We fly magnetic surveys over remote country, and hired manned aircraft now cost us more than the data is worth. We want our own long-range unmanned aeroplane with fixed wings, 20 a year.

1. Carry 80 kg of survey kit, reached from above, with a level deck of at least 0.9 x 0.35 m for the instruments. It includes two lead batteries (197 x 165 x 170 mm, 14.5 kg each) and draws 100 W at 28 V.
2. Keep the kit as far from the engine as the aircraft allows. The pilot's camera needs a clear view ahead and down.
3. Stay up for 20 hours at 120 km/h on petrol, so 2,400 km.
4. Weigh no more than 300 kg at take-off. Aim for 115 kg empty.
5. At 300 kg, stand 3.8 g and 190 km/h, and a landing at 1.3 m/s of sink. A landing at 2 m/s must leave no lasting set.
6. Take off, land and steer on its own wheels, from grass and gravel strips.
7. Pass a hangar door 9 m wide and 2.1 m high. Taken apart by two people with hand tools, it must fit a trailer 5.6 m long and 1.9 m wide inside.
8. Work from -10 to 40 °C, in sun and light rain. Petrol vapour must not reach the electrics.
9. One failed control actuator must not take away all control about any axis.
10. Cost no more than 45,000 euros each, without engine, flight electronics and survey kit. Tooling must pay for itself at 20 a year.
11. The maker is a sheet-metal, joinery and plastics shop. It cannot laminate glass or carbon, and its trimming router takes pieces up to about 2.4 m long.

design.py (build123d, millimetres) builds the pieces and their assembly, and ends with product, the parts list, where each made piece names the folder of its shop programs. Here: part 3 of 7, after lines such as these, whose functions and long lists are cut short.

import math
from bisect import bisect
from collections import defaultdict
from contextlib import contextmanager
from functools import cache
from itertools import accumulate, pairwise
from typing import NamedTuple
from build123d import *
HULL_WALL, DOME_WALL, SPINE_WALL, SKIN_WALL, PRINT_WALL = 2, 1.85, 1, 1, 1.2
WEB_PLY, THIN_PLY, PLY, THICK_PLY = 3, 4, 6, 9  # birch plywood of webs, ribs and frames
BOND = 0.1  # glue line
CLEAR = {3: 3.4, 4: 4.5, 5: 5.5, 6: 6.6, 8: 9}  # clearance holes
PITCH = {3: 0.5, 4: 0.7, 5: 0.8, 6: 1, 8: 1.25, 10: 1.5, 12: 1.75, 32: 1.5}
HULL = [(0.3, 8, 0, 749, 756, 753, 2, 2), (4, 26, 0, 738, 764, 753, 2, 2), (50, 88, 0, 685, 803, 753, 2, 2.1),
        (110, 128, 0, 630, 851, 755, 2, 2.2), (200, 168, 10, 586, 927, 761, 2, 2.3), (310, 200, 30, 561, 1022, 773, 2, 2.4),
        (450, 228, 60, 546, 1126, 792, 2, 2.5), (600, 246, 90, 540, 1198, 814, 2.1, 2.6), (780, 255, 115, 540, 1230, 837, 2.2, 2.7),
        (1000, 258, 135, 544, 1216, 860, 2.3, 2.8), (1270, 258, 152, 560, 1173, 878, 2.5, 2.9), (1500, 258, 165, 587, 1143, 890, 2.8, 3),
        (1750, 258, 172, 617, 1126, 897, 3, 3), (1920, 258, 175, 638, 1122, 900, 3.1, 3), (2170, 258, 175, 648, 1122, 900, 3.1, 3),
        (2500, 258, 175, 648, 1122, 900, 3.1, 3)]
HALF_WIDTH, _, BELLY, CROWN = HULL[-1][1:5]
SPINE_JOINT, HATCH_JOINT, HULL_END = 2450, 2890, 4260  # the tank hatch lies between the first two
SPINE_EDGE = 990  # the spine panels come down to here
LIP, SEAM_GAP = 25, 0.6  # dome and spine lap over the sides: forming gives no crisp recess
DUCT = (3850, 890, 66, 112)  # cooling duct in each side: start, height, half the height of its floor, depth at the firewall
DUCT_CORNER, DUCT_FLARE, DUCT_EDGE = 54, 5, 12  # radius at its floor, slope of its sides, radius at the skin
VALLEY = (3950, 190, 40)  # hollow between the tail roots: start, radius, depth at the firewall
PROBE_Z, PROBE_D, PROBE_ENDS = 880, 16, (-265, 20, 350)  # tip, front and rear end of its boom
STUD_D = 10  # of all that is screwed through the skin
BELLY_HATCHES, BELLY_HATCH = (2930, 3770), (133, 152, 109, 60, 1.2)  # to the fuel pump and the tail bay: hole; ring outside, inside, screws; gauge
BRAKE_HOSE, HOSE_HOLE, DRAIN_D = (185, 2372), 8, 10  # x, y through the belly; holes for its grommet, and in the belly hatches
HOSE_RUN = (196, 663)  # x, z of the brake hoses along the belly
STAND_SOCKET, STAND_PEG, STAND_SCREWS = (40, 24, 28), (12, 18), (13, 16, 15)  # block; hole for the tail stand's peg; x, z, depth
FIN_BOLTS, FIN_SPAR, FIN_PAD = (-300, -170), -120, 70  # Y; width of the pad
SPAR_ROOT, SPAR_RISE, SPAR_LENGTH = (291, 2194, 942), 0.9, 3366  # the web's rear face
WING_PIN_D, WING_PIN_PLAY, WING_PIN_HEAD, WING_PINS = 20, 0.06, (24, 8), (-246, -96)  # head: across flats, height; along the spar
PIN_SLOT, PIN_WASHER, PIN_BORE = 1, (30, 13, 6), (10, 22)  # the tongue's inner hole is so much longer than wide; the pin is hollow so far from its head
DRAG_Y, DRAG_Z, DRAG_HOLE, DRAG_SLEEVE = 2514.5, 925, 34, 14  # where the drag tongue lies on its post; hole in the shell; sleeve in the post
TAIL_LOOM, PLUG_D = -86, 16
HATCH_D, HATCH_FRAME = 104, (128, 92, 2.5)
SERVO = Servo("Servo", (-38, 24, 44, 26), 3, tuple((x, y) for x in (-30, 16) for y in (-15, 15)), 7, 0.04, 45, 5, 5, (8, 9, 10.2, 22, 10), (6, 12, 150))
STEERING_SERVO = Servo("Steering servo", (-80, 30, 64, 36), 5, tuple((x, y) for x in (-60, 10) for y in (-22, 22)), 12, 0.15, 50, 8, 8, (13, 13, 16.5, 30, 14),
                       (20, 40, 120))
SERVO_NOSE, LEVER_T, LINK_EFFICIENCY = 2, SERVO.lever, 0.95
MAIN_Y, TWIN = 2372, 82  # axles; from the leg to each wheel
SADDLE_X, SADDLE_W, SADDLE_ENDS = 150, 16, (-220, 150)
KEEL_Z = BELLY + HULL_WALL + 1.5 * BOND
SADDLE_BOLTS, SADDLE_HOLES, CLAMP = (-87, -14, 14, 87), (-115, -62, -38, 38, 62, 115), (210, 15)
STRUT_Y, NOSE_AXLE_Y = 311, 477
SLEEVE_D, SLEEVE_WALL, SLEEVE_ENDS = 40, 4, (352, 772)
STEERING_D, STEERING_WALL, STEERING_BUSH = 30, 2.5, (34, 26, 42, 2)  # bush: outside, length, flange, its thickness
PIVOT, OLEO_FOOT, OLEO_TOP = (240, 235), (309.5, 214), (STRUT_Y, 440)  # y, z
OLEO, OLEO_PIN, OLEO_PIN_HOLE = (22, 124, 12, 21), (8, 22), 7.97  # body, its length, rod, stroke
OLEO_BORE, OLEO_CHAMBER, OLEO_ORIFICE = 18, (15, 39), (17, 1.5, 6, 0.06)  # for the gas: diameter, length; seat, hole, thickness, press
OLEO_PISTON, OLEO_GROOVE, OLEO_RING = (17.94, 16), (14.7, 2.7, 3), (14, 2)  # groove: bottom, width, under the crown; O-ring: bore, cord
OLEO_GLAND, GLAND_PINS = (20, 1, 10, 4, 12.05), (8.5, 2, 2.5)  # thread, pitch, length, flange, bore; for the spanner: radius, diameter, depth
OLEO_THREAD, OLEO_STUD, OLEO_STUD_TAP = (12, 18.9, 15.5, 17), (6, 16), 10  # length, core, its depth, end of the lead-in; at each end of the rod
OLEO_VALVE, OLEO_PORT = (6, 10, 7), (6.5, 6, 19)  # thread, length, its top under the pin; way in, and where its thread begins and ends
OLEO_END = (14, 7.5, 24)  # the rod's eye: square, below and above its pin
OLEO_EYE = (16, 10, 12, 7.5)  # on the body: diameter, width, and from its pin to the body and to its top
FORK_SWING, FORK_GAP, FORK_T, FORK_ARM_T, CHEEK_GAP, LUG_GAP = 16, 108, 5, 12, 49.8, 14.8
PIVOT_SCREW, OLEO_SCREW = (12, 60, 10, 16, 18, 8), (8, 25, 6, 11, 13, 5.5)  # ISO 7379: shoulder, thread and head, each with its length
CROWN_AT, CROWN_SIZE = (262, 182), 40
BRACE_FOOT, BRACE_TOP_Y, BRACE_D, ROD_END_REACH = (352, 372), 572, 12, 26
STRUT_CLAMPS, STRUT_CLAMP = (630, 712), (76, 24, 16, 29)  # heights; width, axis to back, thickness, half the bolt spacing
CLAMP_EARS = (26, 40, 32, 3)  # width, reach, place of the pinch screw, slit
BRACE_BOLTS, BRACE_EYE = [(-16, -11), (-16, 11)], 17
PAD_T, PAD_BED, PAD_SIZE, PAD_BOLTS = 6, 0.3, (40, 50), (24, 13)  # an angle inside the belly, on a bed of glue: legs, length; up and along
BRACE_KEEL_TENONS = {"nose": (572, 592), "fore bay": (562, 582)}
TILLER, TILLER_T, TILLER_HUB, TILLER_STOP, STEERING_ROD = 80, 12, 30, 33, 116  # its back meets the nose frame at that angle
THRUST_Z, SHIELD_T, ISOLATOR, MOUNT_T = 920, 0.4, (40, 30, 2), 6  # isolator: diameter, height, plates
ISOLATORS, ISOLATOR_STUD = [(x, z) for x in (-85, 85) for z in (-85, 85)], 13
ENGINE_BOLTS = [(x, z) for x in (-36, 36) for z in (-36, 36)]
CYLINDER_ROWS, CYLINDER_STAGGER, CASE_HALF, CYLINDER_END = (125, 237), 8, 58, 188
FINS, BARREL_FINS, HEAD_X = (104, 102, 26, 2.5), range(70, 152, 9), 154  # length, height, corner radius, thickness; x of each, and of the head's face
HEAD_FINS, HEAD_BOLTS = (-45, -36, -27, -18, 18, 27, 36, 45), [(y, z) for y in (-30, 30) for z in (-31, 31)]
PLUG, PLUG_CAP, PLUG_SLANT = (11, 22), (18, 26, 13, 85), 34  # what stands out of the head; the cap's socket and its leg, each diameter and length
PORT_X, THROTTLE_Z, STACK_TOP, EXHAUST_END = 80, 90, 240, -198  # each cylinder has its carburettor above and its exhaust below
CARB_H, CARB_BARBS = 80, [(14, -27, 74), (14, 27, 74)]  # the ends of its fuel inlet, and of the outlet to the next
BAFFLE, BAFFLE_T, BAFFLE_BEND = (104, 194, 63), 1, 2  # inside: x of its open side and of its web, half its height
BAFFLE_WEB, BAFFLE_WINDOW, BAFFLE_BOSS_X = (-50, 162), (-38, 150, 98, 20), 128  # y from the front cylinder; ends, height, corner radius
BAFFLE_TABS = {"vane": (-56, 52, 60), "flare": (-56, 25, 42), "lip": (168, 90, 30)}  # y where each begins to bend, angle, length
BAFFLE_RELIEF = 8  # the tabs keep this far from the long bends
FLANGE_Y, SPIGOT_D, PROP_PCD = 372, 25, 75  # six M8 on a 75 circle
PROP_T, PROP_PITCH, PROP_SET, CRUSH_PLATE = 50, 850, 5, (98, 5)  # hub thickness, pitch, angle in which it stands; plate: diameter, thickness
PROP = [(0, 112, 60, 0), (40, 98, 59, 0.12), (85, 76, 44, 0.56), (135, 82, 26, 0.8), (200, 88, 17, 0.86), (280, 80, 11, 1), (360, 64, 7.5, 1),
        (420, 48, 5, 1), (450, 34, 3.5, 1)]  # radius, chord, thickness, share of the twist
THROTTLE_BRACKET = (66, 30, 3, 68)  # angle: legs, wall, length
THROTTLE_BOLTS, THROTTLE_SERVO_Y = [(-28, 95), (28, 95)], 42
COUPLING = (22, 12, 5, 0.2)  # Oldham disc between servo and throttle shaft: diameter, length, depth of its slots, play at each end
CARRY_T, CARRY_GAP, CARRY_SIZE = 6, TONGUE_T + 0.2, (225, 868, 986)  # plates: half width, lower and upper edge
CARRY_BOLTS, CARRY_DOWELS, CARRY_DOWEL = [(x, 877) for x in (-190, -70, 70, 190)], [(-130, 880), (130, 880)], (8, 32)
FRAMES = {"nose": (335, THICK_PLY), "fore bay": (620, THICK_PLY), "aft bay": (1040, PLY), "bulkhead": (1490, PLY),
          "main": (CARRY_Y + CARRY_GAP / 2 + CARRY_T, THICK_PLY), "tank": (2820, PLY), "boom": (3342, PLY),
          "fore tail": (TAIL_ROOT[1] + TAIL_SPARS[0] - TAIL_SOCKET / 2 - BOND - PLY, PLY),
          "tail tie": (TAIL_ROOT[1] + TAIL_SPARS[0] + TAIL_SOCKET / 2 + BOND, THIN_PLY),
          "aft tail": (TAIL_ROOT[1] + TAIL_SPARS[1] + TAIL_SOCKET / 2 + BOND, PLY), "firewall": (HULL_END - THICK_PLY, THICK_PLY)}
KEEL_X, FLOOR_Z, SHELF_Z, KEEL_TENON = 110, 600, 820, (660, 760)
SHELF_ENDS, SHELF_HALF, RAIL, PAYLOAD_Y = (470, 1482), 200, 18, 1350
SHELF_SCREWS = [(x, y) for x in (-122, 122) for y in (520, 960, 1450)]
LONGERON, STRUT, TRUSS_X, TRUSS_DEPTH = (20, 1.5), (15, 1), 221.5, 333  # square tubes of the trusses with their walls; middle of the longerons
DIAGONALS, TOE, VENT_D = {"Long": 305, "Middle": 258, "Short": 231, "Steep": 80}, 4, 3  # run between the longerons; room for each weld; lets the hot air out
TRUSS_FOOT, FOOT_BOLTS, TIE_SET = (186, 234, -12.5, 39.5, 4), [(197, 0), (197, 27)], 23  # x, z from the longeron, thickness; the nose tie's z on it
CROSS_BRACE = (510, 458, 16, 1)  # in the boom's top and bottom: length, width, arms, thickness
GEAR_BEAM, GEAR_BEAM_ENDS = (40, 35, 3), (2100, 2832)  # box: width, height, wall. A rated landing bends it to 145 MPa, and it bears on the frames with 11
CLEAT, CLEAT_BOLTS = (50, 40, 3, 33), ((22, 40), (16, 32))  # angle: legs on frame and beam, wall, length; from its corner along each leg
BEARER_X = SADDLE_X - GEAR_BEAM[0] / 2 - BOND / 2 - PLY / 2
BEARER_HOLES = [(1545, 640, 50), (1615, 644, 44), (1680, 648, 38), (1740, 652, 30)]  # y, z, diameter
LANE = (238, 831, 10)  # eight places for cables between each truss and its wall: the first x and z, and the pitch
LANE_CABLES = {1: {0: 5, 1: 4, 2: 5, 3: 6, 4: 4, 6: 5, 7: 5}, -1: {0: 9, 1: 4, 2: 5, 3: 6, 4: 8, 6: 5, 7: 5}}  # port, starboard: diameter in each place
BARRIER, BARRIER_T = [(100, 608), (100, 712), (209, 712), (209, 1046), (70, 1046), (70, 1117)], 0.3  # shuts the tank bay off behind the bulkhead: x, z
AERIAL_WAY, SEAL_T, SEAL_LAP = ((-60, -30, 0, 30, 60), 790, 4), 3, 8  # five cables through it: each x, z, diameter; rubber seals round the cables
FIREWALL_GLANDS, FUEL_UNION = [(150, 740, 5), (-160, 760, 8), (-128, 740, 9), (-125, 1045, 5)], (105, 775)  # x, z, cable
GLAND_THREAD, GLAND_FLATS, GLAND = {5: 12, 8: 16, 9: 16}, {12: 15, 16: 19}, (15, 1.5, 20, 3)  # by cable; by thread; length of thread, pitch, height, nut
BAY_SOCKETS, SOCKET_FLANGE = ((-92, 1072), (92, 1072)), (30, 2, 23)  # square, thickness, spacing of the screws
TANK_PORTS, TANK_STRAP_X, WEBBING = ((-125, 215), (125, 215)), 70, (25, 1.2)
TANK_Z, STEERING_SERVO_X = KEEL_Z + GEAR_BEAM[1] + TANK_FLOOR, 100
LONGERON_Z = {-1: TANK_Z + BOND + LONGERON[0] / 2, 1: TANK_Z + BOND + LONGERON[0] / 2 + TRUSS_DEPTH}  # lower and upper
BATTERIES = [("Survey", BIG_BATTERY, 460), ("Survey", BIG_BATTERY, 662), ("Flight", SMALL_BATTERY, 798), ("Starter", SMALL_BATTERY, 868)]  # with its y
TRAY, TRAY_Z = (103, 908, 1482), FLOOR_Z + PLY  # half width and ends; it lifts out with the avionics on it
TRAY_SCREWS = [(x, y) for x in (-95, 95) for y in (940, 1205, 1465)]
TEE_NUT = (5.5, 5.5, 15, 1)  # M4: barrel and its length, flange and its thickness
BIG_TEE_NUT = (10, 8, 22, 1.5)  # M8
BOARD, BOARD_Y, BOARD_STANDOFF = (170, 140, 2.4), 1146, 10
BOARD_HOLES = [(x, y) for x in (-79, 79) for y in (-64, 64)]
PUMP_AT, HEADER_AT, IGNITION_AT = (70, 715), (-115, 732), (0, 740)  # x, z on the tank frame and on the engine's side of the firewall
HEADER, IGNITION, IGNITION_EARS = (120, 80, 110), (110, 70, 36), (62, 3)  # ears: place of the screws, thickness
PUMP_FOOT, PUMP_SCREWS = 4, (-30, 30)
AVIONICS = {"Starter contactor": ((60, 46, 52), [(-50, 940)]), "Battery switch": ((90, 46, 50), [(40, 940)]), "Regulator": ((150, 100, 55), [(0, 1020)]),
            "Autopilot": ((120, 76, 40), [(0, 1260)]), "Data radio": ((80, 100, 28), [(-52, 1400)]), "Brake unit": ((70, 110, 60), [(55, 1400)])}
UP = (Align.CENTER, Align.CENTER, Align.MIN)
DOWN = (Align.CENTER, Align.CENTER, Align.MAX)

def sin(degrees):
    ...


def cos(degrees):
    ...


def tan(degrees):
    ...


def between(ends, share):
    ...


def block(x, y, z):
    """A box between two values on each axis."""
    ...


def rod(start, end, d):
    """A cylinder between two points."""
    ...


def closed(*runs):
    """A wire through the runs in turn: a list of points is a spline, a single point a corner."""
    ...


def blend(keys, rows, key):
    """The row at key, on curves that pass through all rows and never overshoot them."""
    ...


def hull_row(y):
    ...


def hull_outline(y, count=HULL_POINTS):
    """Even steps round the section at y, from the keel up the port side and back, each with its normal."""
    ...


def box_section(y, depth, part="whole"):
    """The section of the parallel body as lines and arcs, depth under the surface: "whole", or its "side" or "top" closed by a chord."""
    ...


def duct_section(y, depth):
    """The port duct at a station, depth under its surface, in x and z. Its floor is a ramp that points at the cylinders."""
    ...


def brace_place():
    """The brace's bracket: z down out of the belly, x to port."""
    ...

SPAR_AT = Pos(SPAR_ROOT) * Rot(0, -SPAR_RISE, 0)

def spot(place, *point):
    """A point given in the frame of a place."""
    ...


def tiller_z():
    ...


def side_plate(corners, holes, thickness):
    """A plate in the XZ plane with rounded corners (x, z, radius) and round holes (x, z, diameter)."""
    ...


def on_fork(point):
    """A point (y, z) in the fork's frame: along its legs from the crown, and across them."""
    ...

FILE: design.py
@cache
def make_oleo_lug():
    """Sits on the crown's rear edge and carries the oleo's foot."""
    half, (x, z) = CROWN_SIZE / 2 + 0.1, on_fork(OLEO_FOOT)
    corners = [(-4, half), (half, half), (half, -8), (half + 8, -8), (x + 17, z + 8, 10), (x - 5, z + 16, 10)]
    return side_plate(corners, [(x, z, OLEO_SCREW[0] + 0.1)], FORK_T)


@cache
def make_fork_crown():
    with BuildPart() as crown:
        with BuildSketch(Plane.XZ):
            RectangleRounded(CROWN_SIZE, CROWN_SIZE, 4)
            RectangleRounded(CROWN_SIZE - 6, CROWN_SIZE - 6, 1, mode=Mode.SUBTRACT)
        extrude(amount=FORK_GAP / 2, both=True)
    return crown.part


def revolved(steps):
    """A turned piece through points (diameter, z)."""
    with BuildPart() as piece:
        with BuildSketch(Plane.XZ):
            Polygon(*((d / 2, z) for d, z in steps), align=None)
        revolve(axis=Axis.Z)
    return piece.part


def oleo_levels():
    """z of the gland's top, of the bore's end, and of both ends of the gas chamber."""
    gland = OLEO_GLAND[2] - OLEO[1]
    bore = gland + OLEO_PISTON[1] + OLEO[3]
    return gland, bore, bore + OLEO_ORIFICE[2], bore + OLEO_ORIFICE[2] + OLEO_CHAMBER[1]


def oleo_rod_length():
    return round(math.dist(OLEO_TOP, OLEO_FOOT) + oleo_levels()[0] - OLEO_END[2], 1)


@cache
def make_oleo_body():
    """z up to its eye at the origin."""
    (d, length, *_), (eye, width, neck, top), (_, bore, seat, chamber) = OLEO, OLEO_EYE, oleo_levels()
    (thread, core, run_out, lead_in), (port, start, end), valve, gas = OLEO_THREAD, OLEO_PORT, OLEO_VALVE[0], OLEO_CHAMBER[0]
    outside = [(port, top), (eye, top), (eye, -neck), (d, -neck), (d, -length)]
    mouth = [(OLEO_GLAND[0], -length), (OLEO_GLAND[0], thread - length), (core, thread - length), (core, run_out - length), (OLEO_BORE, lead_in - length)]
    room = [(OLEO_BORE, bore), (OLEO_ORIFICE[0], bore), (OLEO_ORIFICE[0], seat), (gas, seat), (gas, chamber)]
    drilling = valve - PITCH[valve]
    filler = [(drilling, chamber + (gas - drilling) / 2 / tan(59)), (drilling, -end), (valve, -end), (valve, -start), (port, -start)]
    with BuildPart() as body:
        add(revolved(outside + mouth + room + filler))
        with Locations((0, width, -neck), (0, -width, -neck)):
            Box(d, width, neck + top, align=UP, mode=Mode.SUBTRACT)
        add(rod((0, -d, 0), (0, d, 0), OLEO_PIN[0] + 0.06), mode=Mode.SUBTRACT)
    return body.part


def stud_hole():
    """The tapped hole for a stud of the oleo's rod, from z = 0 up."""
    thread = OLEO_STUD[0]
    core = thread - PITCH[thread]
    return [(0, OLEO_STUD_TAP + 2.5 + core / 2 / tan(59)), (core, OLEO_STUD_TAP + 2.5), (core, OLEO_STUD_TAP), (thread, OLEO_STUD_TAP), (thread, 0)]


@cache
def make_oleo_piston():
    """z up from the rod.."""
    (d, length), (bottom, width, land) = OLEO_PISTON, OLEO_GROOVE
    groove = [(d, length - land - width), (bottom, length - land - width), (bottom, length - land), (d, length - land)]
    return revolved([*stud_hole(), (d - 0.6, 0), (d, 0.3), *groove, (d, length - 0.3), (d - 0.6, length), (0, length)])


@cache
def make_oleo_gland():
    """Guides the rod and stops the piston."""
    (thread, pitch, length, flange, bore), (radius, pin, depth) = OLEO_GLAND, GLAND_PINS
    relief = [(thread, 2 * pitch - length), (thread - 1.5 * pitch, 2 * pitch - length), (thread - 1.5 * pitch, -length)]
    with BuildPart() as gland:
        add(revolved([(bore, 0), (thread - 1.2, 0), (thread, -0.6), *relief, (OLEO[0], -length), (OLEO[0], -length - flange), (bore, -length - flange)]))
        with Locations((0, 0, -length - flange)), PolarLocations(radius, 2):
            Cylinder(pin / 2, depth, align=UP, mode=Mode.SUBTRACT)
    return gland.part


@cache
def make_oleo_eye():
    """The foot of the oleo's rod."""
    square, below, above = OLEO_END
    with BuildPart() as eye:
        add(block((-square / 2, square / 2), (-square / 2, square / 2), (-below, above)))
        add(rod((0, -square, 0), (0, square, 0), OLEO_SCREW[0] + 0.06), mode=Mode.SUBTRACT)
        add(Pos(0, 0, above) * OVER * revolved([*stud_hole(), (0, 0)]), mode=Mode.SUBTRACT)
    return eye.part


@cache
def make_o_ring(bore, cord):
    with BuildPart() as ring:
        Torus((bore + cord) / 2, cord / 2)
    return ring.part


@cache
def make_filling_valve():
    """From z = 0 down, with a hexagon socket."""
    thread, length, _ = OLEO_VALVE
    with BuildPart() as valve:
        Cylinder(thread / 2, length, align=DOWN)
        with BuildSketch():
            RegularPolygon(1.5, 6, major_radius=False)
        extrude(amount=-3, mode=Mode.SUBTRACT)
    return valve.part


@cache
def make_strut_clamp():
    """A slit collar with its back on the nose frame."""
    width, back, thickness, bolts = STRUT_CLAMP
    ears, reach, screw, slit = CLAMP_EARS
    with BuildPart() as clamp:
        with BuildSketch() as outline:
            Polygon((-width / 2, back), (-width / 2, 0), (-ears / 2, -24), (-ears / 2, -reach), (ears / 2, -reach), (ears / 2, -24), (width / 2, 0), (width / 2, back), align=None)
            fillet([v for v in outline.vertices() if -reach < v.Y < back], 5.5)
            Circle(SLEEVE_D / 2, mode=Mode.SUBTRACT)
            Rectangle(slit, reach, align=(Align.CENTER, Align.MAX), mode=Mode.SUBTRACT)
        extrude(amount=thickness)
        for x in (-bolts, bolts):
            add([rod((x, back, thickness / 2), (x, back - depth, thickness / 2), d) for d, depth in ((6, 14), (5, 18))], mode=Mode.SUBTRACT)
        for x, d in ((ears, CLEAR[6]), (-ears, 6)):
            add(rod((0, -screw, thickness / 2), (x, -screw, thickness / 2), d), mode=Mode.SUBTRACT)
    return clamp.part


@cache
def make_tiller():
    """x from the steering axis to the ball stud."""
    hub, reach = TILLER_HUB, FRAMES["nose"][0] - STRUT_Y
    x, y = -reach * cos(TILLER_STOP), reach * sin(TILLER_STOP)
    side = [(x, y), (x + (hub - y) * tan(TILLER_STOP), hub), (8, hub), (30, 13), (TILLER + 10, 9)]
    with BuildPart() as tiller:
        with BuildSketch() as outline:
            Polygon(*((u, -v) for u, v in side), *side[::-1], align=None)
            fillet(outline.vertices().group_by(Axis.X)[-1], 8)
            Circle(STEERING_D / 2 + 0.1, mode=Mode.SUBTRACT)
            with Locations((TILLER, 0)):
                Circle(STEERING_SERVO.thread / 2, mode=Mode.SUBTRACT)
        extrude(amount=TILLER_T)
        add(rod((0, -hub, TILLER_T / 2), (0, hub, TILLER_T / 2), 5.1), mode=Mode.SUBTRACT)
    return tiller.part


@cache
def make_brace_bracket():
    """A short angle under the belly; z out of the skin, its blade in the middle plane of the aircraft."""
    with BuildPart() as bracket:
        with BuildSketch(Plane.XZ):
            Polygon((FORK_T / 2, 0), (FORK_T / 2, 30), (-FORK_T / 2, 30), (-FORK_T / 2, FORK_T), (FORK_T / 2 - 30, FORK_T), (FORK_T / 2 - 30, 0), align=None)
        extrude(amount=18.5, both=True)
        add(rod((-5, 0, BRACE_EYE), (5, 0, BRACE_EYE), 6.1), mode=Mode.SUBTRACT)
        with Locations(BRACE_BOLTS):
            Hole(CLEAR[5] / 2)
    return bracket.part


@cache
def make_brace_pad():
    """An angle that backs the bracket inside the belly and is bolted to the brace keel."""
    (leg, length), (up, along) = PAD_SIZE, PAD_BOLTS
    with BuildPart() as pad:
        with BuildSketch(Plane.XZ):
            Polygon((PAD_T, 0), (PAD_T, leg), (0, leg), (0, PAD_T), (PAD_T - leg, PAD_T), (PAD_T - leg, 0), align=None)
        extrude(amount=length / 2, both=True)
        with Locations(BRACE_BOLTS):
            Hole(5 / 2)
        for y in (-along, along):
            add(rod((0, y, up), (PAD_T, y, up), CLEAR[6]), mode=Mode.SUBTRACT)
    return pad.part


def brace_pad_place():
    return brace_place() * Pos(0, 0, -HULL_WALL - PAD_BED) * OVER


def pad_bolt_places():
    """On the pad's upright leg, with z to starboard."""
    return [brace_pad_place() * Pos(0, y, PAD_BOLTS[0]) * Rot(0, -90, 0) for y in (-PAD_BOLTS[1], PAD_BOLTS[1])]


@cache
def make_brace_keel():
    """Takes the brace's load into nose frame and fore bay frame."""
    (front, nose), (back, bay) = FRAMES["nose"], FRAMES["fore bay"]
    start, end, top = front + nose + BOND / 2, back - BOND / 2, FLOOR_Z - 3
    (a, b), (c, d) = BRACE_KEEL_TENONS.values()
    sole = [(y, hull_row(y)[2] + HULL_WALL + 2) for y in (start, start + 100, end)]
    corners = [*sole, (end, c), (back + bay, c), (back + bay, d), (end, d), (end, top), (start, top), (start, b), (front, b), (front, a), (start, a)]
    return side_plate(corners, [(at.position.Y, at.position.Z, 6.1) for at in pad_bolt_places()], THICK_PLY)


@cache
def make_rod_end():
    """M6 male rod end; its bore runs along y, its stud along z."""
    with BuildPart() as end:
        add(rod((0, -3.4, 0), (0, 3.4, 0), 20))
        add(rod((0, -4.5, 0), (0, 4.5, 0), 9))
        add(rod((0, 0, 8), (0, 0, ROD_END_REACH + 10), 6))
        add(rod((0, -5, 0), (0, 5, 0), 6.02), mode=Mode.SUBTRACT)
    return end.part


@cache
def make_crankcase():
    """With the generator ahead of it and the bearing nose behind."""
    with BuildPart() as case:
        add(rod((0, 0, 0), (0, 66, 0), 128))
        add(rod((0, 66, 0), (0, 310, 0), 92))
        add(rod((0, 310, 0), (0, 338, 0), 64))
        with BuildSketch(Plane.XZ.offset(-72)):
            RectangleRounded(2 * CASE_HALF, 2 * CASE_HALF, 14)
        extrude(amount=-218)
        for y in (84, 278):
            add(block((-8, 8), (y, y + 10), (50, THROTTLE_Z + 12)))  # throttle shaft's bearings
        for y in CYLINDER_ROWS:
            add(block((-12, 12), (y - 18, y + 18), (50, THROTTLE_Z + 12)))  # here it turns the butterflies' spindles
        add(rod((0, 70, THROTTLE_Z), (0, 300, THROTTLE_Z), 8.06), mode=Mode.SUBTRACT)
        add(rod((0, 20, 0), (0, 340, 0), 30.06), mode=Mode.SUBTRACT)
        add(rod((0, 26, 0), (0, 56, 0), 100), mode=Mode.SUBTRACT)  # the generator's rotor runs here
        for x, z in ENGINE_BOLTS:
            add(rod((x, 0, z), (x, 18, z), 8), mode=Mode.SUBTRACT)
    return case.part


@cache
def make_crankshaft():
    """With the generator's rotor, the starter ring and the propeller flange."""
    with BuildPart() as shaft:
        add(rod((0, 22, 0), (0, FLANGE_Y, 0), 30))
        add(rod((0, 26.2, 0), (0, 55.8, 0), 98))
        add(rod((0, 341, 0), (0, 349, 0), 150))
        add(rod((0, FLANGE_Y - 18, 0), (0, FLANGE_Y, 0), 98))
        add(rod((0, FLANGE_Y, 0), (0, FLANGE_Y + 14, 0), SPIGOT_D))
        with Locations(Plane.XZ.offset(-FLANGE_Y)), PolarLocations(PROP_PCD / 2, 6):
            Cylinder(4, 18, align=UP, mode=Mode.SUBTRACT)
    return shaft.part

@cache
def make_cylinder():
    """Finned barrel and head along x from the crankcase, with its ports, its spark plug, and a tapped boss above and below for the baffle."""
    (long, high, corner, fin), boss = FINS, BAFFLE_BOSS_X - CASE_HALF
    port, head, end = PORT_X - CASE_HALF, HEAD_X - CASE_HALF, CYLINDER_END - CASE_HALF
    with BuildPart() as cylinder:
        add(rod((0, 0, 0), (head + 10, 0, 0), 76))
        add(block((0, 8), (-44, 44), (-44, 44)))
        with BuildSketch(*(Plane.YZ.offset(x - CASE_HALF) for x in BARREL_FINS)):
            RectangleRounded(long, high, corner)
        extrude(amount=fin)
        with BuildSketch(Plane.YZ.offset(head)):
            RectangleRounded(long - 6, high - 6, corner)
        extrude(amount=6)
        for z in HEAD_FINS:
            half = long / 2 - 3 - max(abs(z) - corner, 0) * 0.7
            with BuildSketch(Plane.XY.offset(z - fin / 2)) as rib:
                Polygon((head + 3, -half), (end - abs(z) / 6, -half), (end - abs(z) / 6, half), (head + 3, half), align=None)
                fillet(rib.vertices().group_by(Axis.X)[-1], 12)
            extrude(amount=fin)
        add([rod((head, y, z), (head + 16, y, z), 11) for y, z in HEAD_BOLTS])
        add([rod((head, 0, 0), (end, 0, 0), 24), rod((end, 0, 0), (end + PLUG[1], 0, 0), PLUG[0])])
        add(block((port - 18, port + 18), (-27, 27), (-CASE_HALF, CASE_HALF)))
        add(rod((boss, 0, -BAFFLE[2]), (boss, 0, BAFFLE[2]), 13))
        add([rod((boss, 0, side * BAFFLE[2]), (boss, 0, side * (BAFFLE[2] - 12)), 5) for side in (1, -1)], mode=Mode.SUBTRACT)
    return cylinder.part


def baffle_tab(name, place, width):
    """A bend and the tab beyond it. The place lies where it begins, on the face that it bends towards: x along the sheet, y out of that face, z across."""
    _, angle, length = BAFFLE_TABS[name]
    with BuildPart() as tab:
        with BuildSketch(place):
            with BuildLine():
                arcs = [CenterArc((0, BAFFLE_BEND), radius, -90, angle) for radius in (BAFFLE_BEND, BAFFLE_BEND + BAFFLE_T)]
                ends = [arc @ 1 + (arc % 1) * length for arc in arcs]
                Polyline(arcs[0] @ 1, *ends, arcs[1] @ 1)
                Line(arcs[0] @ 0, arcs[1] @ 0)
            make_face()
        extrude(amount=width / 2, both=True)
    return tab.part


def baffle_screws():
    return [(BAFFLE_BOSS_X, y - CYLINDER_ROWS[0]) for y in CYLINDER_ROWS]


@cache
def make_cooling_baffle():
    """A channel round one bank, with a funnel in front and a window for the heads."""
    (inner, web, half), (start, end, high, corner) = BAFFLE, BAFFLE_WINDOW
    front, back, outer = BAFFLE_TABS["flare"][0], BAFFLE_TABS["lip"][0], web - BAFFLE_RELIEF
    with BuildPart() as baffle:
        with BuildSketch(Plane.XZ.offset(-BAFFLE_WEB[1])):
            with Locations((web - 100, 0)):
                RectangleRounded(200 + 2 * BAFFLE_T, 2 * (half + BAFFLE_T), BAFFLE_BEND + BAFFLE_T)
                RectangleRounded(200, 2 * half, BAFFLE_BEND, mode=Mode.SUBTRACT)
        extrude(amount=BAFFLE_WEB[1] - BAFFLE_WEB[0])
        split(bisect_by=Plane.YZ.offset(inner))
        add(block((web, web + BAFFLE_T), (front, BAFFLE_WEB[0]), (BAFFLE_RELIEF - half, half - BAFFLE_RELIEF)))
        add(baffle_tab("vane", Plane((web + BAFFLE_T, front, 0), x_dir=(0, -1, 0), z_dir=(0, 0, 1)), 2 * (half - BAFFLE_RELIEF)))
        for side in (1, -1):
            add(block((inner, outer), (front, back), sorted((side * half, side * (half + BAFFLE_T)))))
            for name, y, z, sense in (("flare", front, half + BAFFLE_T, -1), ("lip", back, half, 1)):
                add(baffle_tab(name, Plane(((inner + outer) / 2, y, side * z), x_dir=(0, sense, 0), z_dir=(-side, 0, 0)), outer - inner))
        with BuildSketch(Plane.YZ.offset(web)), Locations(((start + end) / 2, 0)):
            RectangleRounded(end - start, high, corner)
        extrude(amount=BAFFLE_T, mode=Mode.SUBTRACT)
        with Locations(baffle_screws()):
            Hole(CLEAR[5] / 2)
    return baffle.part


@cache
def make_plug_cap():
    """A screened cap along x from the head, with its leg down."""
    socket, length, d, leg = PLUG_CAP
    with BuildPart() as cap:
        add([rod((2, 0, 0), (2 + length, 0, 0), socket), rod((length - d / 2, 0, 0), (length - d / 2, 0, -leg), d)])
        add(rod((0, 0, 0), (PLUG[1], 0, 0), PLUG[0]), mode=Mode.SUBTRACT)
    return cap.part


@cache
def make_exhaust_stub():
    """Its mouth is cut on the slant, and faces aft."""
    length = -CASE_HALF - EXHAUST_END
    with BuildPart() as stub:
        Cylinder(17, length, align=DOWN)
        Box(38, 56, 5, align=DOWN)
        Hole(15.8)
        split(bisect_by=Plane((0, -17, -length), z_dir=(0, -sin(35), cos(35))))
    return stub.part


@cache
def make_carburettor():
    """x outward; its spindle reaches in to the throttle shaft."""
    spindle = THROTTLE_Z - CASE_HALF
    with BuildPart() as body:
        Box(38, 66, 14, align=UP)
        chamfer(body.edges().filter_by(Axis.Z), 8)
        Cylinder(16, CARB_H, align=UP)
        with Locations((2, 0, 44)):
            Box(40, 46, 40)
        add(rod((0, -33, 40), (0, 33, 40), 20))
        add([rod((22, 0, 44), (27, 0, 44), 36), rod((27, 0, 44), (31, 0, 44), 16)])  # diaphragm cover
        add(rod((12 - PORT_X, 0, spindle), (0, 0, spindle), 8))
        for x, y, z in CARB_BARBS:
            add([rod((x, 0, z - 16), (x, y, z - 16), 8), rod((x, y, z - 21), (x, y, z), 7)])
    return body.part


@cache
def make_intake_stack():
    height = STACK_TOP - CASE_HALF - CARB_H
    with BuildPart() as stack:
        with BuildSketch(Plane.XZ):
            Polygon((13, 0), (17, 0), (17, height - 14), (26, height - 2), (26, height), (23, height), (13, height - 14), align=None)
        revolve(axis=Axis.Z)
    return stack.part


@cache
def make_starter():
    """Under the crankcase, with its pinion housing at the starter ring."""
    with BuildPart() as starter:
        add(rod((0, 170, -92), (0, 300, -92), 62))
        add(rod((0, 300, -92), (0, 352, -92), 32))
        add(block((-20, 20), (200, 280), (-70, -CASE_HALF)))
    return starter.part


def coupling_y():
    """The front face of the throttle's coupling."""
    return THROTTLE_SERVO_Y + SERVO.case[1] + SERVO_NOSE + COUPLING[3]


@cache
def make_throttle_coupling():
    """An Oldham disc: the servo's square slides in one slot, the throttle shaft's tang in the other.."""
    d, length, depth, _ = COUPLING
    with BuildPart() as disc:
        Cylinder(d / 2, length, align=UP)
        Box(2 * d, SERVO.square + 0.05, depth, align=UP, mode=Mode.SUBTRACT)
        with Locations((0, 0, length)):
            Box(SERVO.square + 0.05, 2 * d, depth, align=DOWN, mode=Mode.SUBTRACT)
    return disc.part


@cache
def make_throttle_shaft():
    """Its front end is a tang for the coupling."""
    _, length, depth, play = COUPLING
    start, half = coupling_y() + length + play, SERVO.square / 2
    with BuildPart() as shaft:
        add(rod((0, start, 0), (0, 294, 0), 8))
        add(rod((0, start, 0), (0, 83.8, 0), 15))
        add(rod((0, 288.2, 0), (0, 294, 0), 12))
        add(block((-3, 3), (290, 294), (0, 22)))  # stop lever
        add(block((-half, half), (start - depth, start), (-6, 6)))
    return shaft.part


@cache
def make_engine_plate():
    """Between engine and isolators; it lies in its XZ plane."""
    with BuildPart() as plate:
        with BuildSketch(Plane.XZ) as outline:
            Polygon((-107, -107), (107, -107), (107, 119), (-107, 119), align=None)
            fillet(outline.vertices(), 22)
            with Locations((-135, 0), (135, 0), (0, -135)):
                Circle(70, mode=Mode.SUBTRACT)
            Circle(30, mode=Mode.SUBTRACT)
            with Locations((0, 70)):
                SlotOverall(76, 34, mode=Mode.SUBTRACT)
            with Locations(ISOLATORS + ENGINE_BOLTS):
                Circle(CLEAR[8] / 2, mode=Mode.SUBTRACT)
            with Locations(THROTTLE_BOLTS):
                Circle(5 / 2, mode=Mode.SUBTRACT)
        extrude(amount=MOUNT_T)
    return plate.part


@cache
def make_throttle_bracket():
    """An angle under which the throttle servo hangs, in the engine's frame.."""
    long, high, wall, length = THROTTLE_BRACKET
    seat = THROTTLE_Z + SERVO.case[3] / 2
    with BuildPart() as bracket:
        with BuildSketch(Plane.YZ):
            Polygon((0, seat + wall), (0, seat + wall - high), (wall, seat + wall - high), (wall, seat), (long, seat), (long, seat + wall), align=None)
        extrude(amount=length / 2, both=True)
        for x, z in THROTTLE_BOLTS:
            add(rod((x, 0, z), (x, wall, z), CLEAR[5]), mode=Mode.SUBTRACT)
        for x, y in SERVO.screws:
            add(rod((y, THROTTLE_SERVO_Y + x, seat), (y, THROTTLE_SERVO_Y + x, seat + wall), CLEAR[3]), mode=Mode.SUBTRACT)
    return bracket.part


@cache
def make_isolator_plate(stud=0):
    """Steel end of a rubber mount, with its tapped boss or a stud of that length."""
    with BuildPart() as plate:
        Cylinder(ISOLATOR[0] / 2, ISOLATOR[2], align=UP)
        Cylinder(7, 12, align=UP)
        Cylinder(4, stud or 11, align=DOWN if stud else UP, mode=Mode.ADD if stud else Mode.SUBTRACT)
    return plate.part


@cache
def make_isolator_rubber():
    d, height, plate = ISOLATOR
    with BuildPart() as rubber:
        Cylinder(d / 2 - 0.5, height - 2 * plate)
        with Locations((0, 0, height / 2 - 6), (0, 0, 6 - height / 2)):
            Cylinder(7, 12, mode=Mode.SUBTRACT)
    return rubber.part


def blade_section(x):
    """Section of the propeller x from its axis: a full oval at the hub, a twisted aerofoil further out."""
    chord, thickness, share = blend([r[0] for r in PROP], [r[1:] for r in PROP], abs(x))
    hand = math.copysign(1, x)
    twist = hand * share * math.degrees(math.atan2(PROP_PITCH, 2 * math.pi * max(abs(x), 110)))
    points = []
    for turn in range(0, 361, 15):
        u, v = chord / 2 * cos(turn), thickness / 2 * sin(turn) * (1 + 0.35 * share * hand * cos(turn) + 0.45 * (1 - share) * cos(turn) ** 2)
        points.append(Vector(x, u * cos(twist) + v * sin(twist), v * cos(twist) - u * sin(twist)))
    return closed(points[:13], points[12:])


@cache
def propeller_body():
    tip = PROP[-1][0]
    return Solid.make_loft([blade_section(x) for x in range(-tip, tip + 1, 30)])


@cache
def make_propeller():
    """Two blades along x, of laminated beech; z points aft. The tape that guards their leading edges isn't drawn."""
    with BuildPart() as propeller:
        add(propeller_body())
        Box(3 * PROP[-1][0], 200, PROP_T, mode=Mode.INTERSECT)
        Hole(SPIGOT_D / 2 + 0.1)
        with PolarLocations(PROP_PCD / 2, 6):
            Hole(8.2 / 2)
    return propeller.part


@cache
def make_crush_plate():
    with BuildPart() as plate:
        with BuildSketch():
            Circle(CRUSH_PLATE[0] / 2)
            Circle(SPIGOT_D / 2, mode=Mode.SUBTRACT)
            with PolarLocations(PROP_PCD / 2, 6):
                Circle(CLEAR[8] / 2, mode=Mode.SUBTRACT)
        extrude(amount=CRUSH_PLATE[1])
    return plate.part


def frame_y(name):
    return FRAMES[name][0] + FRAMES[name][1] / 2


def hull_face(name, depth):
    """The largest outline with which a frame stays that deep under the fuselage's lines."""
    y, thickness = FRAMES[name]
    if y > HULL[-2][0]:
        return Rot(-90, 0, 0) * box_section(0, depth + (1.5 if name == "main" else 0.5) * BOND)
    points = []
    for p, n in hull_outline(frame_y(name)):
        flat = math.hypot(n.X, n.Z)
        inset = (depth + (1 if name == "nose" else 2) * BOND + abs(n.Y) * thickness / 2) / flat ** 2
        points.append(Vector(p.X - n.X * inset, p.Z - n.Z * inset))
    return Face(Wire([Edge.make_spline(points, periodic=True, parameters=list(range(len(points) + 1)))]))


def hull_section(name):
    """A frame's outline inside the shells and the spine panels, with the ducts and the valley taken out."""
    y, thickness = FRAMES[name]
    with BuildSketch() as section:
        add(hull_face(name, 0 if name == "main" else -BOND))
        with Locations((0, SPINE_EDGE + LIP + 1)):
            Rectangle(600, 600, align=(Align.CENTER, Align.MAX), mode=Mode.SUBTRACT)
        add(hull_face(name, HULL_WALL))
        back = y + thickness
        if back > DUCT[0]:
            duct = duct_section(back, HULL_WALL + 1.2)
            add([duct, duct.mirror(Plane.YZ)], mode=Mode.SUBTRACT)
            corners = [v for v in section.vertices() if duct.distance_to((abs(v.X), v.Y, 0)) < 0.01 and abs(v.X) > HALF_WIDTH - 7]
            with Locations([(v.X, v.Y) for v in corners]):
                Circle(DUCT_EDGE, mode=Mode.SUBTRACT)  # clears the duct's round edges
        start, radius, deep = VALLEY
        if back > start:
            with Locations((0, CROWN + radius - deep * (back - start) / (HULL_END - start))):
                Circle(radius + 1.8, mode=Mode.SUBTRACT)
    return section.sketch


def both(*cuts):
    """Each opening on the port side, and its twin to starboard."""
    return [c for x, *rest in cuts for c in ((x, *rest), (-x, *rest))]


def opening(x0, x1, z0, z1, radius=0):
    return (x0 + x1) / 2, (z0 + z1) / 2, x1 - x0, z1 - z0, radius


def foot_bolts(side):
    """x, z of the bolts of a truss's lower (-1) or upper (1) foot."""
    return [(x, LONGERON_Z[side] - side * z) for x, z in FOOT_BOLTS]


def wing_pin_places():
    return [spot(SPAR_AT, s, 0, 0) for s in WING_PINS]


def steering_servo_place():
    z = tiller_z() + TILLER_T - STEERING_SERVO.case[1] - SERVO_NOSE - STEERING_SERVO.lever
    return Plane((STEERING_SERVO_X, FRAMES["nose"][0], z), x_dir=(0, 0, 1), z_dir=(0, -1, 0)).location


def flange_screws():
    half = SOCKET_FLANGE[2] / 2
    return [(x, y) for x in (-half, half) for y in (-half, half)]


def box_screws(size):
    """Two tapped holes in the underside of a bought box."""
    return [(end * (size[0] / 2 - 10), 0) if size[0] > size[1] else (0, end * (size[1] / 2 - 10)) for end in (-1, 1)]


def frame_cuts(name):
    """Openings (x, z, width, height, corner radius) and holes (x, z, diameter) of a frame."""
    play, half = PLY / 2 + (2 if name == "nose" else 1) * BOND, LONGERON[0] / 2 + BOND
    mortises = both(opening(KEEL_X - play, KEEL_X + play, KEEL_TENON[0] - BOND, KEEL_TENON[1] + BOND))
    lower, upper = (both(opening(TRUSS_X - half, 300, z - half, z + half)) for z in LONGERON_Z.values())
    x, z, pitch = LANE
    lanes = both(opening(x - 0.6 * pitch, 300, z - 0.6 * pitch, z + 3.6 * pitch))
    beams = both(opening(SADDLE_X - GEAR_BEAM[0] / 2 - BOND, SADDLE_X + GEAR_BEAM[0] / 2 + BOND, 600, KEEL_Z + GEAR_BEAM[1] + BOND))
    cleats = both(*((p.X, p.Z, CLEAR[5]) for p in (spot(cleat_place("main"), x, 0, 0) for x in CLEAT_BOLTS[0])))
    fin_pad = opening(-FIN_PAD / 2 - BOND, FIN_PAD / 2 + BOND, 600, KEEL_Z + THICK_PLY + BOND)
    brace_keel = [opening(PAD_T - BOND, PAD_T + THICK_PLY + BOND, low - BOND, high + BOND) for frame, (low, high) in BRACE_KEEL_TENONS.items() if frame == name]
    if name == "nose":
        servo = [spot(steering_servo_place(), *p) for p in STEERING_SERVO.screws]
        return [opening(-300, 300, PROBE_Z + 22, 1200), *mortises, *brace_keel, (0, PROBE_Z, PROBE_D + 2 * BOND), *both((156, 775, 40), (70, 850, 56)),
                (-72, 765, 44), (-72, 680, 44), *both(*((STRUT_CLAMP[3], z + STRUT_CLAMP[2] / 2, CLEAR[6]) for z in STRUT_CLAMPS)),
                *((p.X, p.Z, CLEAR[5]) for p in servo)]
    if "bay" in name:
        truss = both(*((*p, CLEAR[6]) for p in foot_bolts(-1))) if name == "fore bay" else lower
        truss += both((172, 640, 70) if name == "aft bay" else (168, 635, 60))
        return [opening(-300, 300, SHELF_Z - BOND, 1300), opening(-KEEL_X - play, KEEL_X + play, FLOOR_Z - BOND, 900), *truss, *brace_keel,
                opening(-KEEL_X - play - RAIL - BOND, KEEL_X + play + RAIL + BOND, SHELF_Z - RAIL - BOND, 900), *both((168, 765, 60))]
    if name == "bulkhead":
        return [*mortises, *lower, *upper, *lanes, opening(-58, 58, 930, 1105, 6), opening(-88, 88, 620, 905, 30), *both((150, 985, 100), opening(135, 200, 725, 905, 30)),
                *((*p, PLUG_D + 2 * BOND) for p in BAY_SOCKETS), *((x + u, z + v, CLEAR[3]) for x, z in BAY_SOCKETS for u, v in flange_screws()),
                *both((*HOSE_RUN, HOSE_HOLE), opening(BEARER_X - play, BEARER_X + play, KEEL_Z - BOND, KEEL_Z + GEAR_BEAM[1] + BOND))]
    if name == "main":
        drains, pin = both(opening(186, 224, 600, KEEL_Z + 22, 8)), wing_pin_places()[1]
        return [*beams, *cleats, *drains, *lower, *upper, *lanes, opening(-150, 150, 725, 845, 40), opening(-165, 165, 900, 1088, 45), *both((pin.X, pin.Z, 40)),
                *((*p, CLEAR[6]) for p in CARRY_BOLTS)]
    if name == "tank":
        return [*beams, *cleats, *lower, *upper, *lanes, opening(-200, 200, 770, 1085, 70), (0, 710, 64),
                *((PUMP_AT[0], PUMP_AT[1] + z, TEE_NUT[0]) for z in PUMP_SCREWS),
                *((HEADER_AT[0] + x, HEADER_AT[1], CLEAR[4]) for x, _ in box_screws(HEADER))]
    if name == "boom":
        return [*lower, *upper, opening(-210, 210, 705, 1085, 95), *((*p, CLEAR[5]) for p in stand_screws())]
    if name == "tail tie":
        return [opening(-300, 300, 600, 945), *both(opening(TRUSS_X - half - 1, 300, 600, LONGERON_Z[1] + half + 1)), (0, 1060, 76)]
    if name == "fore tail":
        return [*lower, *upper, fin_pad, opening(-205, 205, 692, 930, 65), (0, 1060, 76)]
    if name == "aft tail":
        return [*lower, *upper, fin_pad, opening(-180, 180, 692, 930, 55), (0, 1060, 76)]
    wood = name == "firewall"
    holes = [*((x, z, GLAND_THREAD[cable] + 0.3) for x, z, cable in FIREWALL_GLANDS), (*FUEL_UNION, STUD_D + 0.5),
             *both(*((*p, CLEAR[6]) for side in (-1, 1) for p in foot_bolts(side))),
             *((x, THRUST_Z + z, BIG_TEE_NUT[0] if wood else CLEAR[8]) for x, z in ISOLATORS),
             *((IGNITION_AT[0] + x, IGNITION_AT[1], TEE_NUT[0] if wood else CLEAR[4]) for x in (-IGNITION_EARS[0], IGNITION_EARS[0]))]
    if wood:  # the heat shield closes these
        holes += [fin_pad, (0, THRUST_Z, 130), opening(-120, 120, 678, 718, 18), opening(-50, 50, 762, 822, 28)]
    return holes


def cut_outs(cuts):
    """The sketch of a list of openings and holes."""
    with BuildSketch() as sketch:
        for x, z, *size in cuts:
            with Locations((x, z)):
                if len(size) == 1:
                    Circle(size[0] / 2)
                elif size[2]:
                    RectangleRounded(*size)
                else:
                    Rectangle(*size[:2])
    return sketch.sketch


@cache
def make_frame(name):
    """A cross frame in its XZ plane, with x and z as in the aircraft."""
    with BuildPart() as frame:
        with BuildSketch(Plane.XZ):
            add(hull_section(name))
            add(cut_outs(frame_cuts(name)), mode=Mode.SUBTRACT)
        extrude(amount=FRAMES[name][1] / 2, both=True)
    return frame.part


@cache
def make_heat_shield():
    with BuildPart() as shield:
        with BuildSketch(Plane.XZ):
            add(hull_section("firewall"))
            add(cut_outs(frame_cuts("shield")), mode=Mode.SUBTRACT)
        extrude(amount=SHIELD_T / 2, both=True)
    return shield.part


@cache
def make_vapour_barrier():
    """Bonded behind the bulkhead's openings, it keeps petrol and its vapour from the batteries and contactors.."""
    places, z, d = AERIAL_WAY
    return side_plate([*BARRIER, *((-x, z) for x, z in BARRIER[::-1])], [(x, z, 2 * d) for x in places], BARRIER_T)


def lane_point(slot):
    x, z, pitch = LANE
    return x + pitch * (slot // 4), z + pitch * (slot % 4)


@cache
def make_loom_seal(hand):
    """Closes the bulkhead outboard of the port (1) or starboard (-1) truss, and grips each cable of the lane.."""
    (x, low), (_, high), reach = lane_point(0), lane_point(3), 0.6 * LANE[2] + SEAL_LAP
    strip = opening(TRUSS_X + LONGERON[0] / 2 + BOND, 300, LONGERON_Z[-1] - LONGERON[0] / 2 - SEAL_LAP, LONGERON_Z[1] + LONGERON[0] / 2 + 1)
    with BuildPart() as seal:
        with BuildSketch(Plane.XZ):
            add(cut_outs([strip, opening(x - reach, 300, low - reach, high + reach)]))
            add(hull_section("bulkhead"), mode=Mode.INTERSECT)
            add(cut_outs([(*lane_point(slot), d) for slot, d in LANE_CABLES[hand].items()]), mode=Mode.SUBTRACT)
        extrude(amount=SEAL_T / 2, both=True)
    return seal.part


@cache
def make_aerial_seal():
    """Grips the cables that pass the vapour barrier.."""
    places, _, d = AERIAL_WAY
    half, high = places[-1] + d + SEAL_LAP, d + SEAL_LAP
    return side_plate([(-half, -high, 6), (half, -high, 6), (half, high, 6), (-half, high, 6)], [(x, 0, d) for x in places], SEAL_T)


@cache
def make_keel_web():
    """Runs the length of the bay, tenoned into nose frame and bulkhead."""
    (front, nose), (back, bulkhead), (low, high) = FRAMES["nose"], FRAMES["bulkhead"], KEEL_TENON
    start, end = front + nose + BOND / 2, back - BOND / 2
    with BuildPart() as web:
        with BuildSketch(Plane.XZ):
            Polygon((start, FLOOR_Z + 25), (start + 70, FLOOR_Z), (end, FLOOR_Z), (end, low), (back + bulkhead, low), (back + bulkhead, high), (end, high), (end, SHELF_Z),
                    (start, SHELF_Z), (start, high), (front, high), (front, low), (start, low), align=None)
            add(cut_outs([opening(*window, 35) for window in ((400, 590, 645, 778), (660, 1010, 636, 786), (1080, 1445, 636, 786))]), mode=Mode.SUBTRACT)
        extrude(amount=PLY / 2, both=True)
    return web.part


@cache
def make_tank_bearer():
    """Carries the keel webs' line on along the belly, from a tenon in the bulkhead to a lap on the gear beam."""
    (front, bulkhead), top = FRAMES["bulkhead"], KEEL_Z + GEAR_BEAM[1]
    start, level, end = front + bulkhead + BOND / 2, HULL[-2][0], SPAR_ROOT[1] - 20
    belly = [(y, hull_row(y)[2] + HULL_WALL + between((5, 1.5), k / 12) * BOND) for k in range(13) for y in [between((start, level), k / 12)]]
    with BuildPart() as bearer:
        with BuildSketch(Plane.XZ):
            with BuildLine():
                Spline(*belly)
                Polyline(belly[-1], (end, belly[-1][1]), (end, top), (front, top), (front, KEEL_Z), (start, KEEL_Z), belly[0])
            make_face()
            add(cut_outs(BEARER_HOLES), mode=Mode.SUBTRACT)
        extrude(amount=PLY / 2, both=True)
    return bearer.part


@cache
def make_gear_beam():
    """A box on the inside of the belly, whose top bears on the frames."""
    width, height, wall = GEAR_BEAM
    with BuildPart() as beam:
        with BuildSketch(Plane.YZ.offset(GEAR_BEAM_ENDS[0] - MAIN_Y)), Locations((0, height / 2)):
            RectangleRounded(width, height, wall + 0.5)
            RectangleRounded(width - 2 * wall, height - 2 * wall, 0.5, mode=Mode.SUBTRACT)
        extrude(amount=GEAR_BEAM_ENDS[1] - GEAR_BEAM_ENDS[0])
        add([rod((x, 0, 0), (x, 0, wall), CLEAR[8]) for x in SADDLE_BOLTS], mode=Mode.SUBTRACT)
        add([rod((x, -width, height / 2), (x, width, height / 2), 5.1) for x in beam_bolts()], mode=Mode.SUBTRACT)
    return beam.part


def cleat_place(name):
    """The corner between the port beam and the "main" or the "tank" frame: x inboard along the frame, z along the beam."""
    side = 1 if name == "main" else -1
    return Plane((SADDLE_X - GEAR_BEAM[0] / 2, frame_y(name) + side * FRAMES[name][1] / 2, KEEL_Z + GEAR_BEAM[1] / 2), x_dir=(-1, 0, 0), z_dir=(0, side, 0)).location


def beam_bolts():
    return [spot(cleat_place(name), 0, 0, z).Y - MAIN_Y for name in ("main", "tank") for z in CLEAT_BOLTS[1]]


@cache
def make_gear_cleat():
    """Bolts a gear beam to a frame, against rebound, braking and side loads.."""
    (across, along, wall, length), (on_frame, on_beam) = CLEAT, CLEAT_BOLTS
    with BuildPart() as cleat:
        with BuildSketch(Plane.XZ):
            Polygon((0, 0), (across, 0), (across, wall), (wall, wall), (wall, along), (0, along), align=None)
        extrude(amount=length / 2, both=True)
        add([*(rod((x, 0, 0), (x, 0, wall), CLEAR[5]) for x in on_frame), *(rod((0, 0, z), (wall, 0, z), CLEAR[5]) for z in on_beam)], mode=Mode.SUBTRACT)
    return cleat.part


@cache
def make_stand_socket():
    """Takes the peg of a tail stand through the belly, and is screwed to the boom frame.."""
    (peg, deep), (x, z, depth), back = STAND_PEG, STAND_SCREWS, STAND_SOCKET[1] / 2
    with BuildPart() as socket:
        Box(*STAND_SOCKET, align=UP)
        Cylinder(peg / 2, deep, align=UP, mode=Mode.SUBTRACT)
        with Locations((0, 0, deep)):
            Cone(peg / 2, 0, peg / 2 / tan(59), align=UP, mode=Mode.SUBTRACT)
        add([rod((u, back, z), (u, back - length, z), d) for u in (-x, x) for d, length in ((5, depth), (5 - PITCH[5], depth + 3.2))], mode=Mode.SUBTRACT)
    return socket.part


def stand_screws():
    x, z, _ = STAND_SCREWS
    return both((x, KEEL_Z + z))


def longeron_ends(side):
    """The lower (-1) longeron runs unbroken from the fore bay frame to the firewall, the upper (1) from the nose tie."""
    foot = TRUSS_FOOT[4]
    return FRAMES["bulkhead"][0] - 6 if side > 0 else sum(FRAMES["fore bay"]) + foot, FRAMES["firewall"][0] - foot


def truss_gap():
    return TRUSS_DEPTH - LONGERON[0] - 2 * BOND


def diagonal(run):
    """Length and slope of a diagonal, and the length of its cut on a longeron."""
    slope = math.degrees(math.atan2(truss_gap(), run))
    return math.hypot(truss_gap(), run), slope, STRUT[0] / sin(slope)


def nose_tie():
    """Length and slope of the tie from the truss's front foot to the upper longeron."""
    run, rise = longeron_ends(1)[0] - longeron_ends(-1)[0] - 2 * BOND, TRUSS_DEPTH - TIE_SET
    return math.hypot(run, rise), math.degrees(math.atan2(rise, run))


def truss_tubes():
    """Section, length and bevel of each."""
    tubes = {f"{name} longeron": (LONGERON, end - start, 0) for name, (start, end) in (("Lower", longeron_ends(-1)), ("Upper", longeron_ends(1)))}
    tubes |= {f"{name} diagonal": (STRUT, diagonal(run)[0], diagonal(run)[1] - 90) for name, run in DIAGONALS.items()}
    return tubes | {"Nose tie": (LONGERON, *nose_tie()), "Truss post": (STRUT, truss_gap(), 0), "Drag post": (LONGERON, truss_gap(), 0)}


def drag_post_hole():
    return DRAG_Z - LONGERON_Z[-1] - LONGERON[0] / 2 - BOND


@cache
def make_truss_tube(name):
    """Along x, with both ends cut to one bevel.."""
    (size, wall), length, bevel = truss_tubes()[name]
    with BuildPart() as tube:
        with BuildSketch(Plane.YZ.offset(-size)):
            RectangleRounded(size, size, wall + 0.5)
            RectangleRounded(size - 2 * wall, size - 2 * wall, 0.5, mode=Mode.SUBTRACT)
        extrude(amount=length + 2 * size)
        for x, keep in ((0, Keep.TOP), (length, Keep.BOTTOM)):
            split(bisect_by=Plane((x, 0, 0), z_dir=(cos(bevel), 0, -sin(bevel))), keep=keep)
        add(rod((2 * size, 0, 0), (2 * size, 0, -size), VENT_D), mode=Mode.SUBTRACT)
        if name == "Drag post":
            with Locations((drag_post_hole(), 0, 0)):
                Hole(DRAG_SLEEVE / 2)
    return tube.part


@cache
def make_truss_foot():
    """Welded on a longeron's end and bolted to a frame."""
    inner, outer, low, high, thickness = TRUSS_FOOT
    half = (high - low) / 2
    corners = [(inner, -half, 6), (outer, -half, 6), (outer, half, 6), (inner, half, 6)]
    return side_plate(corners, [(x, z - low - half, CLEAR[6]) for x, z in FOOT_BOLTS], thickness)


@cache
def make_cross_brace():
    """Bonded across the longerons, it closes the boom against twisting.."""
    length, width, arms, thickness = CROSS_BRACE
    land = width / 2 - TRUSS_X + LONGERON[0] / 2
    with BuildPart() as brace:
        with BuildSketch():
            for hand in (1, -1):
                Rectangle(length + width, arms, rotation=hand * math.degrees(math.atan2(length - 3 * land, width - land)))
            with GridLocations(width - land, length - 4 * land, 2, 2):
                Rectangle(land, 4 * land)
            Rectangle(width, length, mode=Mode.INTERSECT)
        extrude(amount=thickness)
    return brace.part


@cache
def make_shelf_rail():
    """x is the aircraft's y.."""
    start, end = SHELF_ENDS
    with BuildPart() as rail:
        with Locations(((start + end) / 2, 0, 0)):
            Box(end - start, RAIL, RAIL, align=DOWN)
        with Locations([(y, 0) for x, y in SHELF_SCREWS if x > 0]):
            Hole(2.6 / 2)
    return rail.part


@cache
def make_carry_through():
    """One of the two plates between which the wings' tongues are pinned.."""
    half, low, high = CARRY_SIZE
    corners = [(-half, low, 8), (half, low, 8), (half, high - 18, 14), (half - 100, high), (100 - half, high), (-half, high - 18, 14)]
    holes = [*((*p, CLEAR[6]) for p in CARRY_BOLTS), *((*p, CARRY_DOWEL[0]) for p in CARRY_DOWELS), *both((120, 935, 54))]
    return side_plate(corners, [*both(*((p.X, p.Z, WING_PIN_D) for p in wing_pin_places())), *holes], CARRY_T)


def wing_pin_profile():
    """Diameter and z, from the head to the tip; the shank ends just inside the rear plate."""
    d, shank = WING_PIN_D - WING_PIN_PLAY, 2 * CARRY_T + CARRY_GAP - 0.4
    return [(d, 0), (d, 1 - shank), (d - 2, -shank), (9.4, -shank), (9.4, -shank - 3), (12, -shank - 3), (12, -shank - 22.5), (9, -shank - 24)]


@cache
def make_wing_pin():
    """Its hexagon head bears on z = 0."""
    profile = wing_pin_profile()
    with BuildPart() as pin:
        with BuildSketch(Plane.XZ):
            Polygon((0, 0), *((d / 2, z) for d, z in profile), (0, profile[-1][1]), align=None)
        revolve(axis=Axis.Z)
        with BuildSketch():
            RegularPolygon(WING_PIN_HEAD[0] / 2, 6, major_radius=False)
        extrude(amount=WING_PIN_HEAD[1])
        add(rod((0, 0, WING_PIN_HEAD[1]), (0, 0, -PIN_BORE[1]), PIN_BORE[0]), mode=Mode.SUBTRACT)
    return pin.part


def deck(outline, cuts, thickness):
    """A level panel from its outline (x0, x1, y0, y1, corner radius)."""
    with BuildPart() as panel:
        with BuildSketch():
            add(cut_outs([opening(*outline)]))
            add(cut_outs(cuts), mode=Mode.SUBTRACT)
        extrude(amount=thickness)
    return panel.part


def box_holes(boxes):
    return [(x + u, y + v, CLEAR[4]) for size, places in boxes.values() for x, y in places for u, v in box_screws(size)]


@cache
def make_floor():
    """Between the keel webs, for the batteries and the tray.."""
    half = KEEL_X - PLY / 2 - BOND
    slots = both(*((size[0] / 2 + 2.9, y, 6, WEBBING[0] + 3, 0) for _, size, y in BATTERIES))
    window = opening(-82, 82, TRAY[1] + 17, TRAY[2] - 22, 8)
    return deck((-half, half, 356, 1484, 8), [*slots, window, *((0, y, 100, size[1] * 2 // 3, 20) for _, size, y in BATTERIES), *((*p, TEE_NUT[0]) for p in TRAY_SCREWS)], PLY)


@cache
def make_tray():
    half, front, back = TRAY
    holes = [*box_holes(AVIONICS), *((x, BOARD_Y + y, CLEAR[3]) for x, y in BOARD_HOLES), *((*p, CLEAR[4]) for p in TRAY_SCREWS)]
    vents = [(*places[0], width - 40, length - 40, 12) for (width, length, _), places in AVIONICS.values() if min(width, length) >= 70]
    return deck((-half, half, front, back, 8), [*holes, *vents, (0, BOARD_Y, 110, 80, 20)], THIN_PLY)

def belly_hatch_screws():
    return [(BELLY_HATCH[3] * cos(turn), BELLY_HATCH[3] * sin(turn)) for turn in range(0, 360, 60)]


@cache
def make_belly_hatch():
    """Lies in the belly."""
    with BuildPart() as hatch:
        with BuildSketch():
            Circle(BELLY_HATCH[0] / 2 - 0.5)
            with Locations(belly_hatch_screws()):
                Circle(CLEAR[3] / 2, mode=Mode.SUBTRACT)
            with GridLocations(0, 20, 1, 3):
                Circle(DRAIN_D / 2, mode=Mode.SUBTRACT)
        extrude(amount=BELLY_HATCH[4])
    return hatch.part


@cache
def make_belly_ring():
    """Bonded inside the belly, tapped for the hatch.."""
    with BuildPart() as ring:
        with BuildSketch():
            Circle(BELLY_HATCH[1] / 2)
            Circle(BELLY_HATCH[2] / 2, mode=Mode.SUBTRACT)
            with Locations(belly_hatch_screws()):
                Circle(3 / 2, mode=Mode.SUBTRACT)
        extrude(amount=HATCH_FRAME[2])
    return ring.part
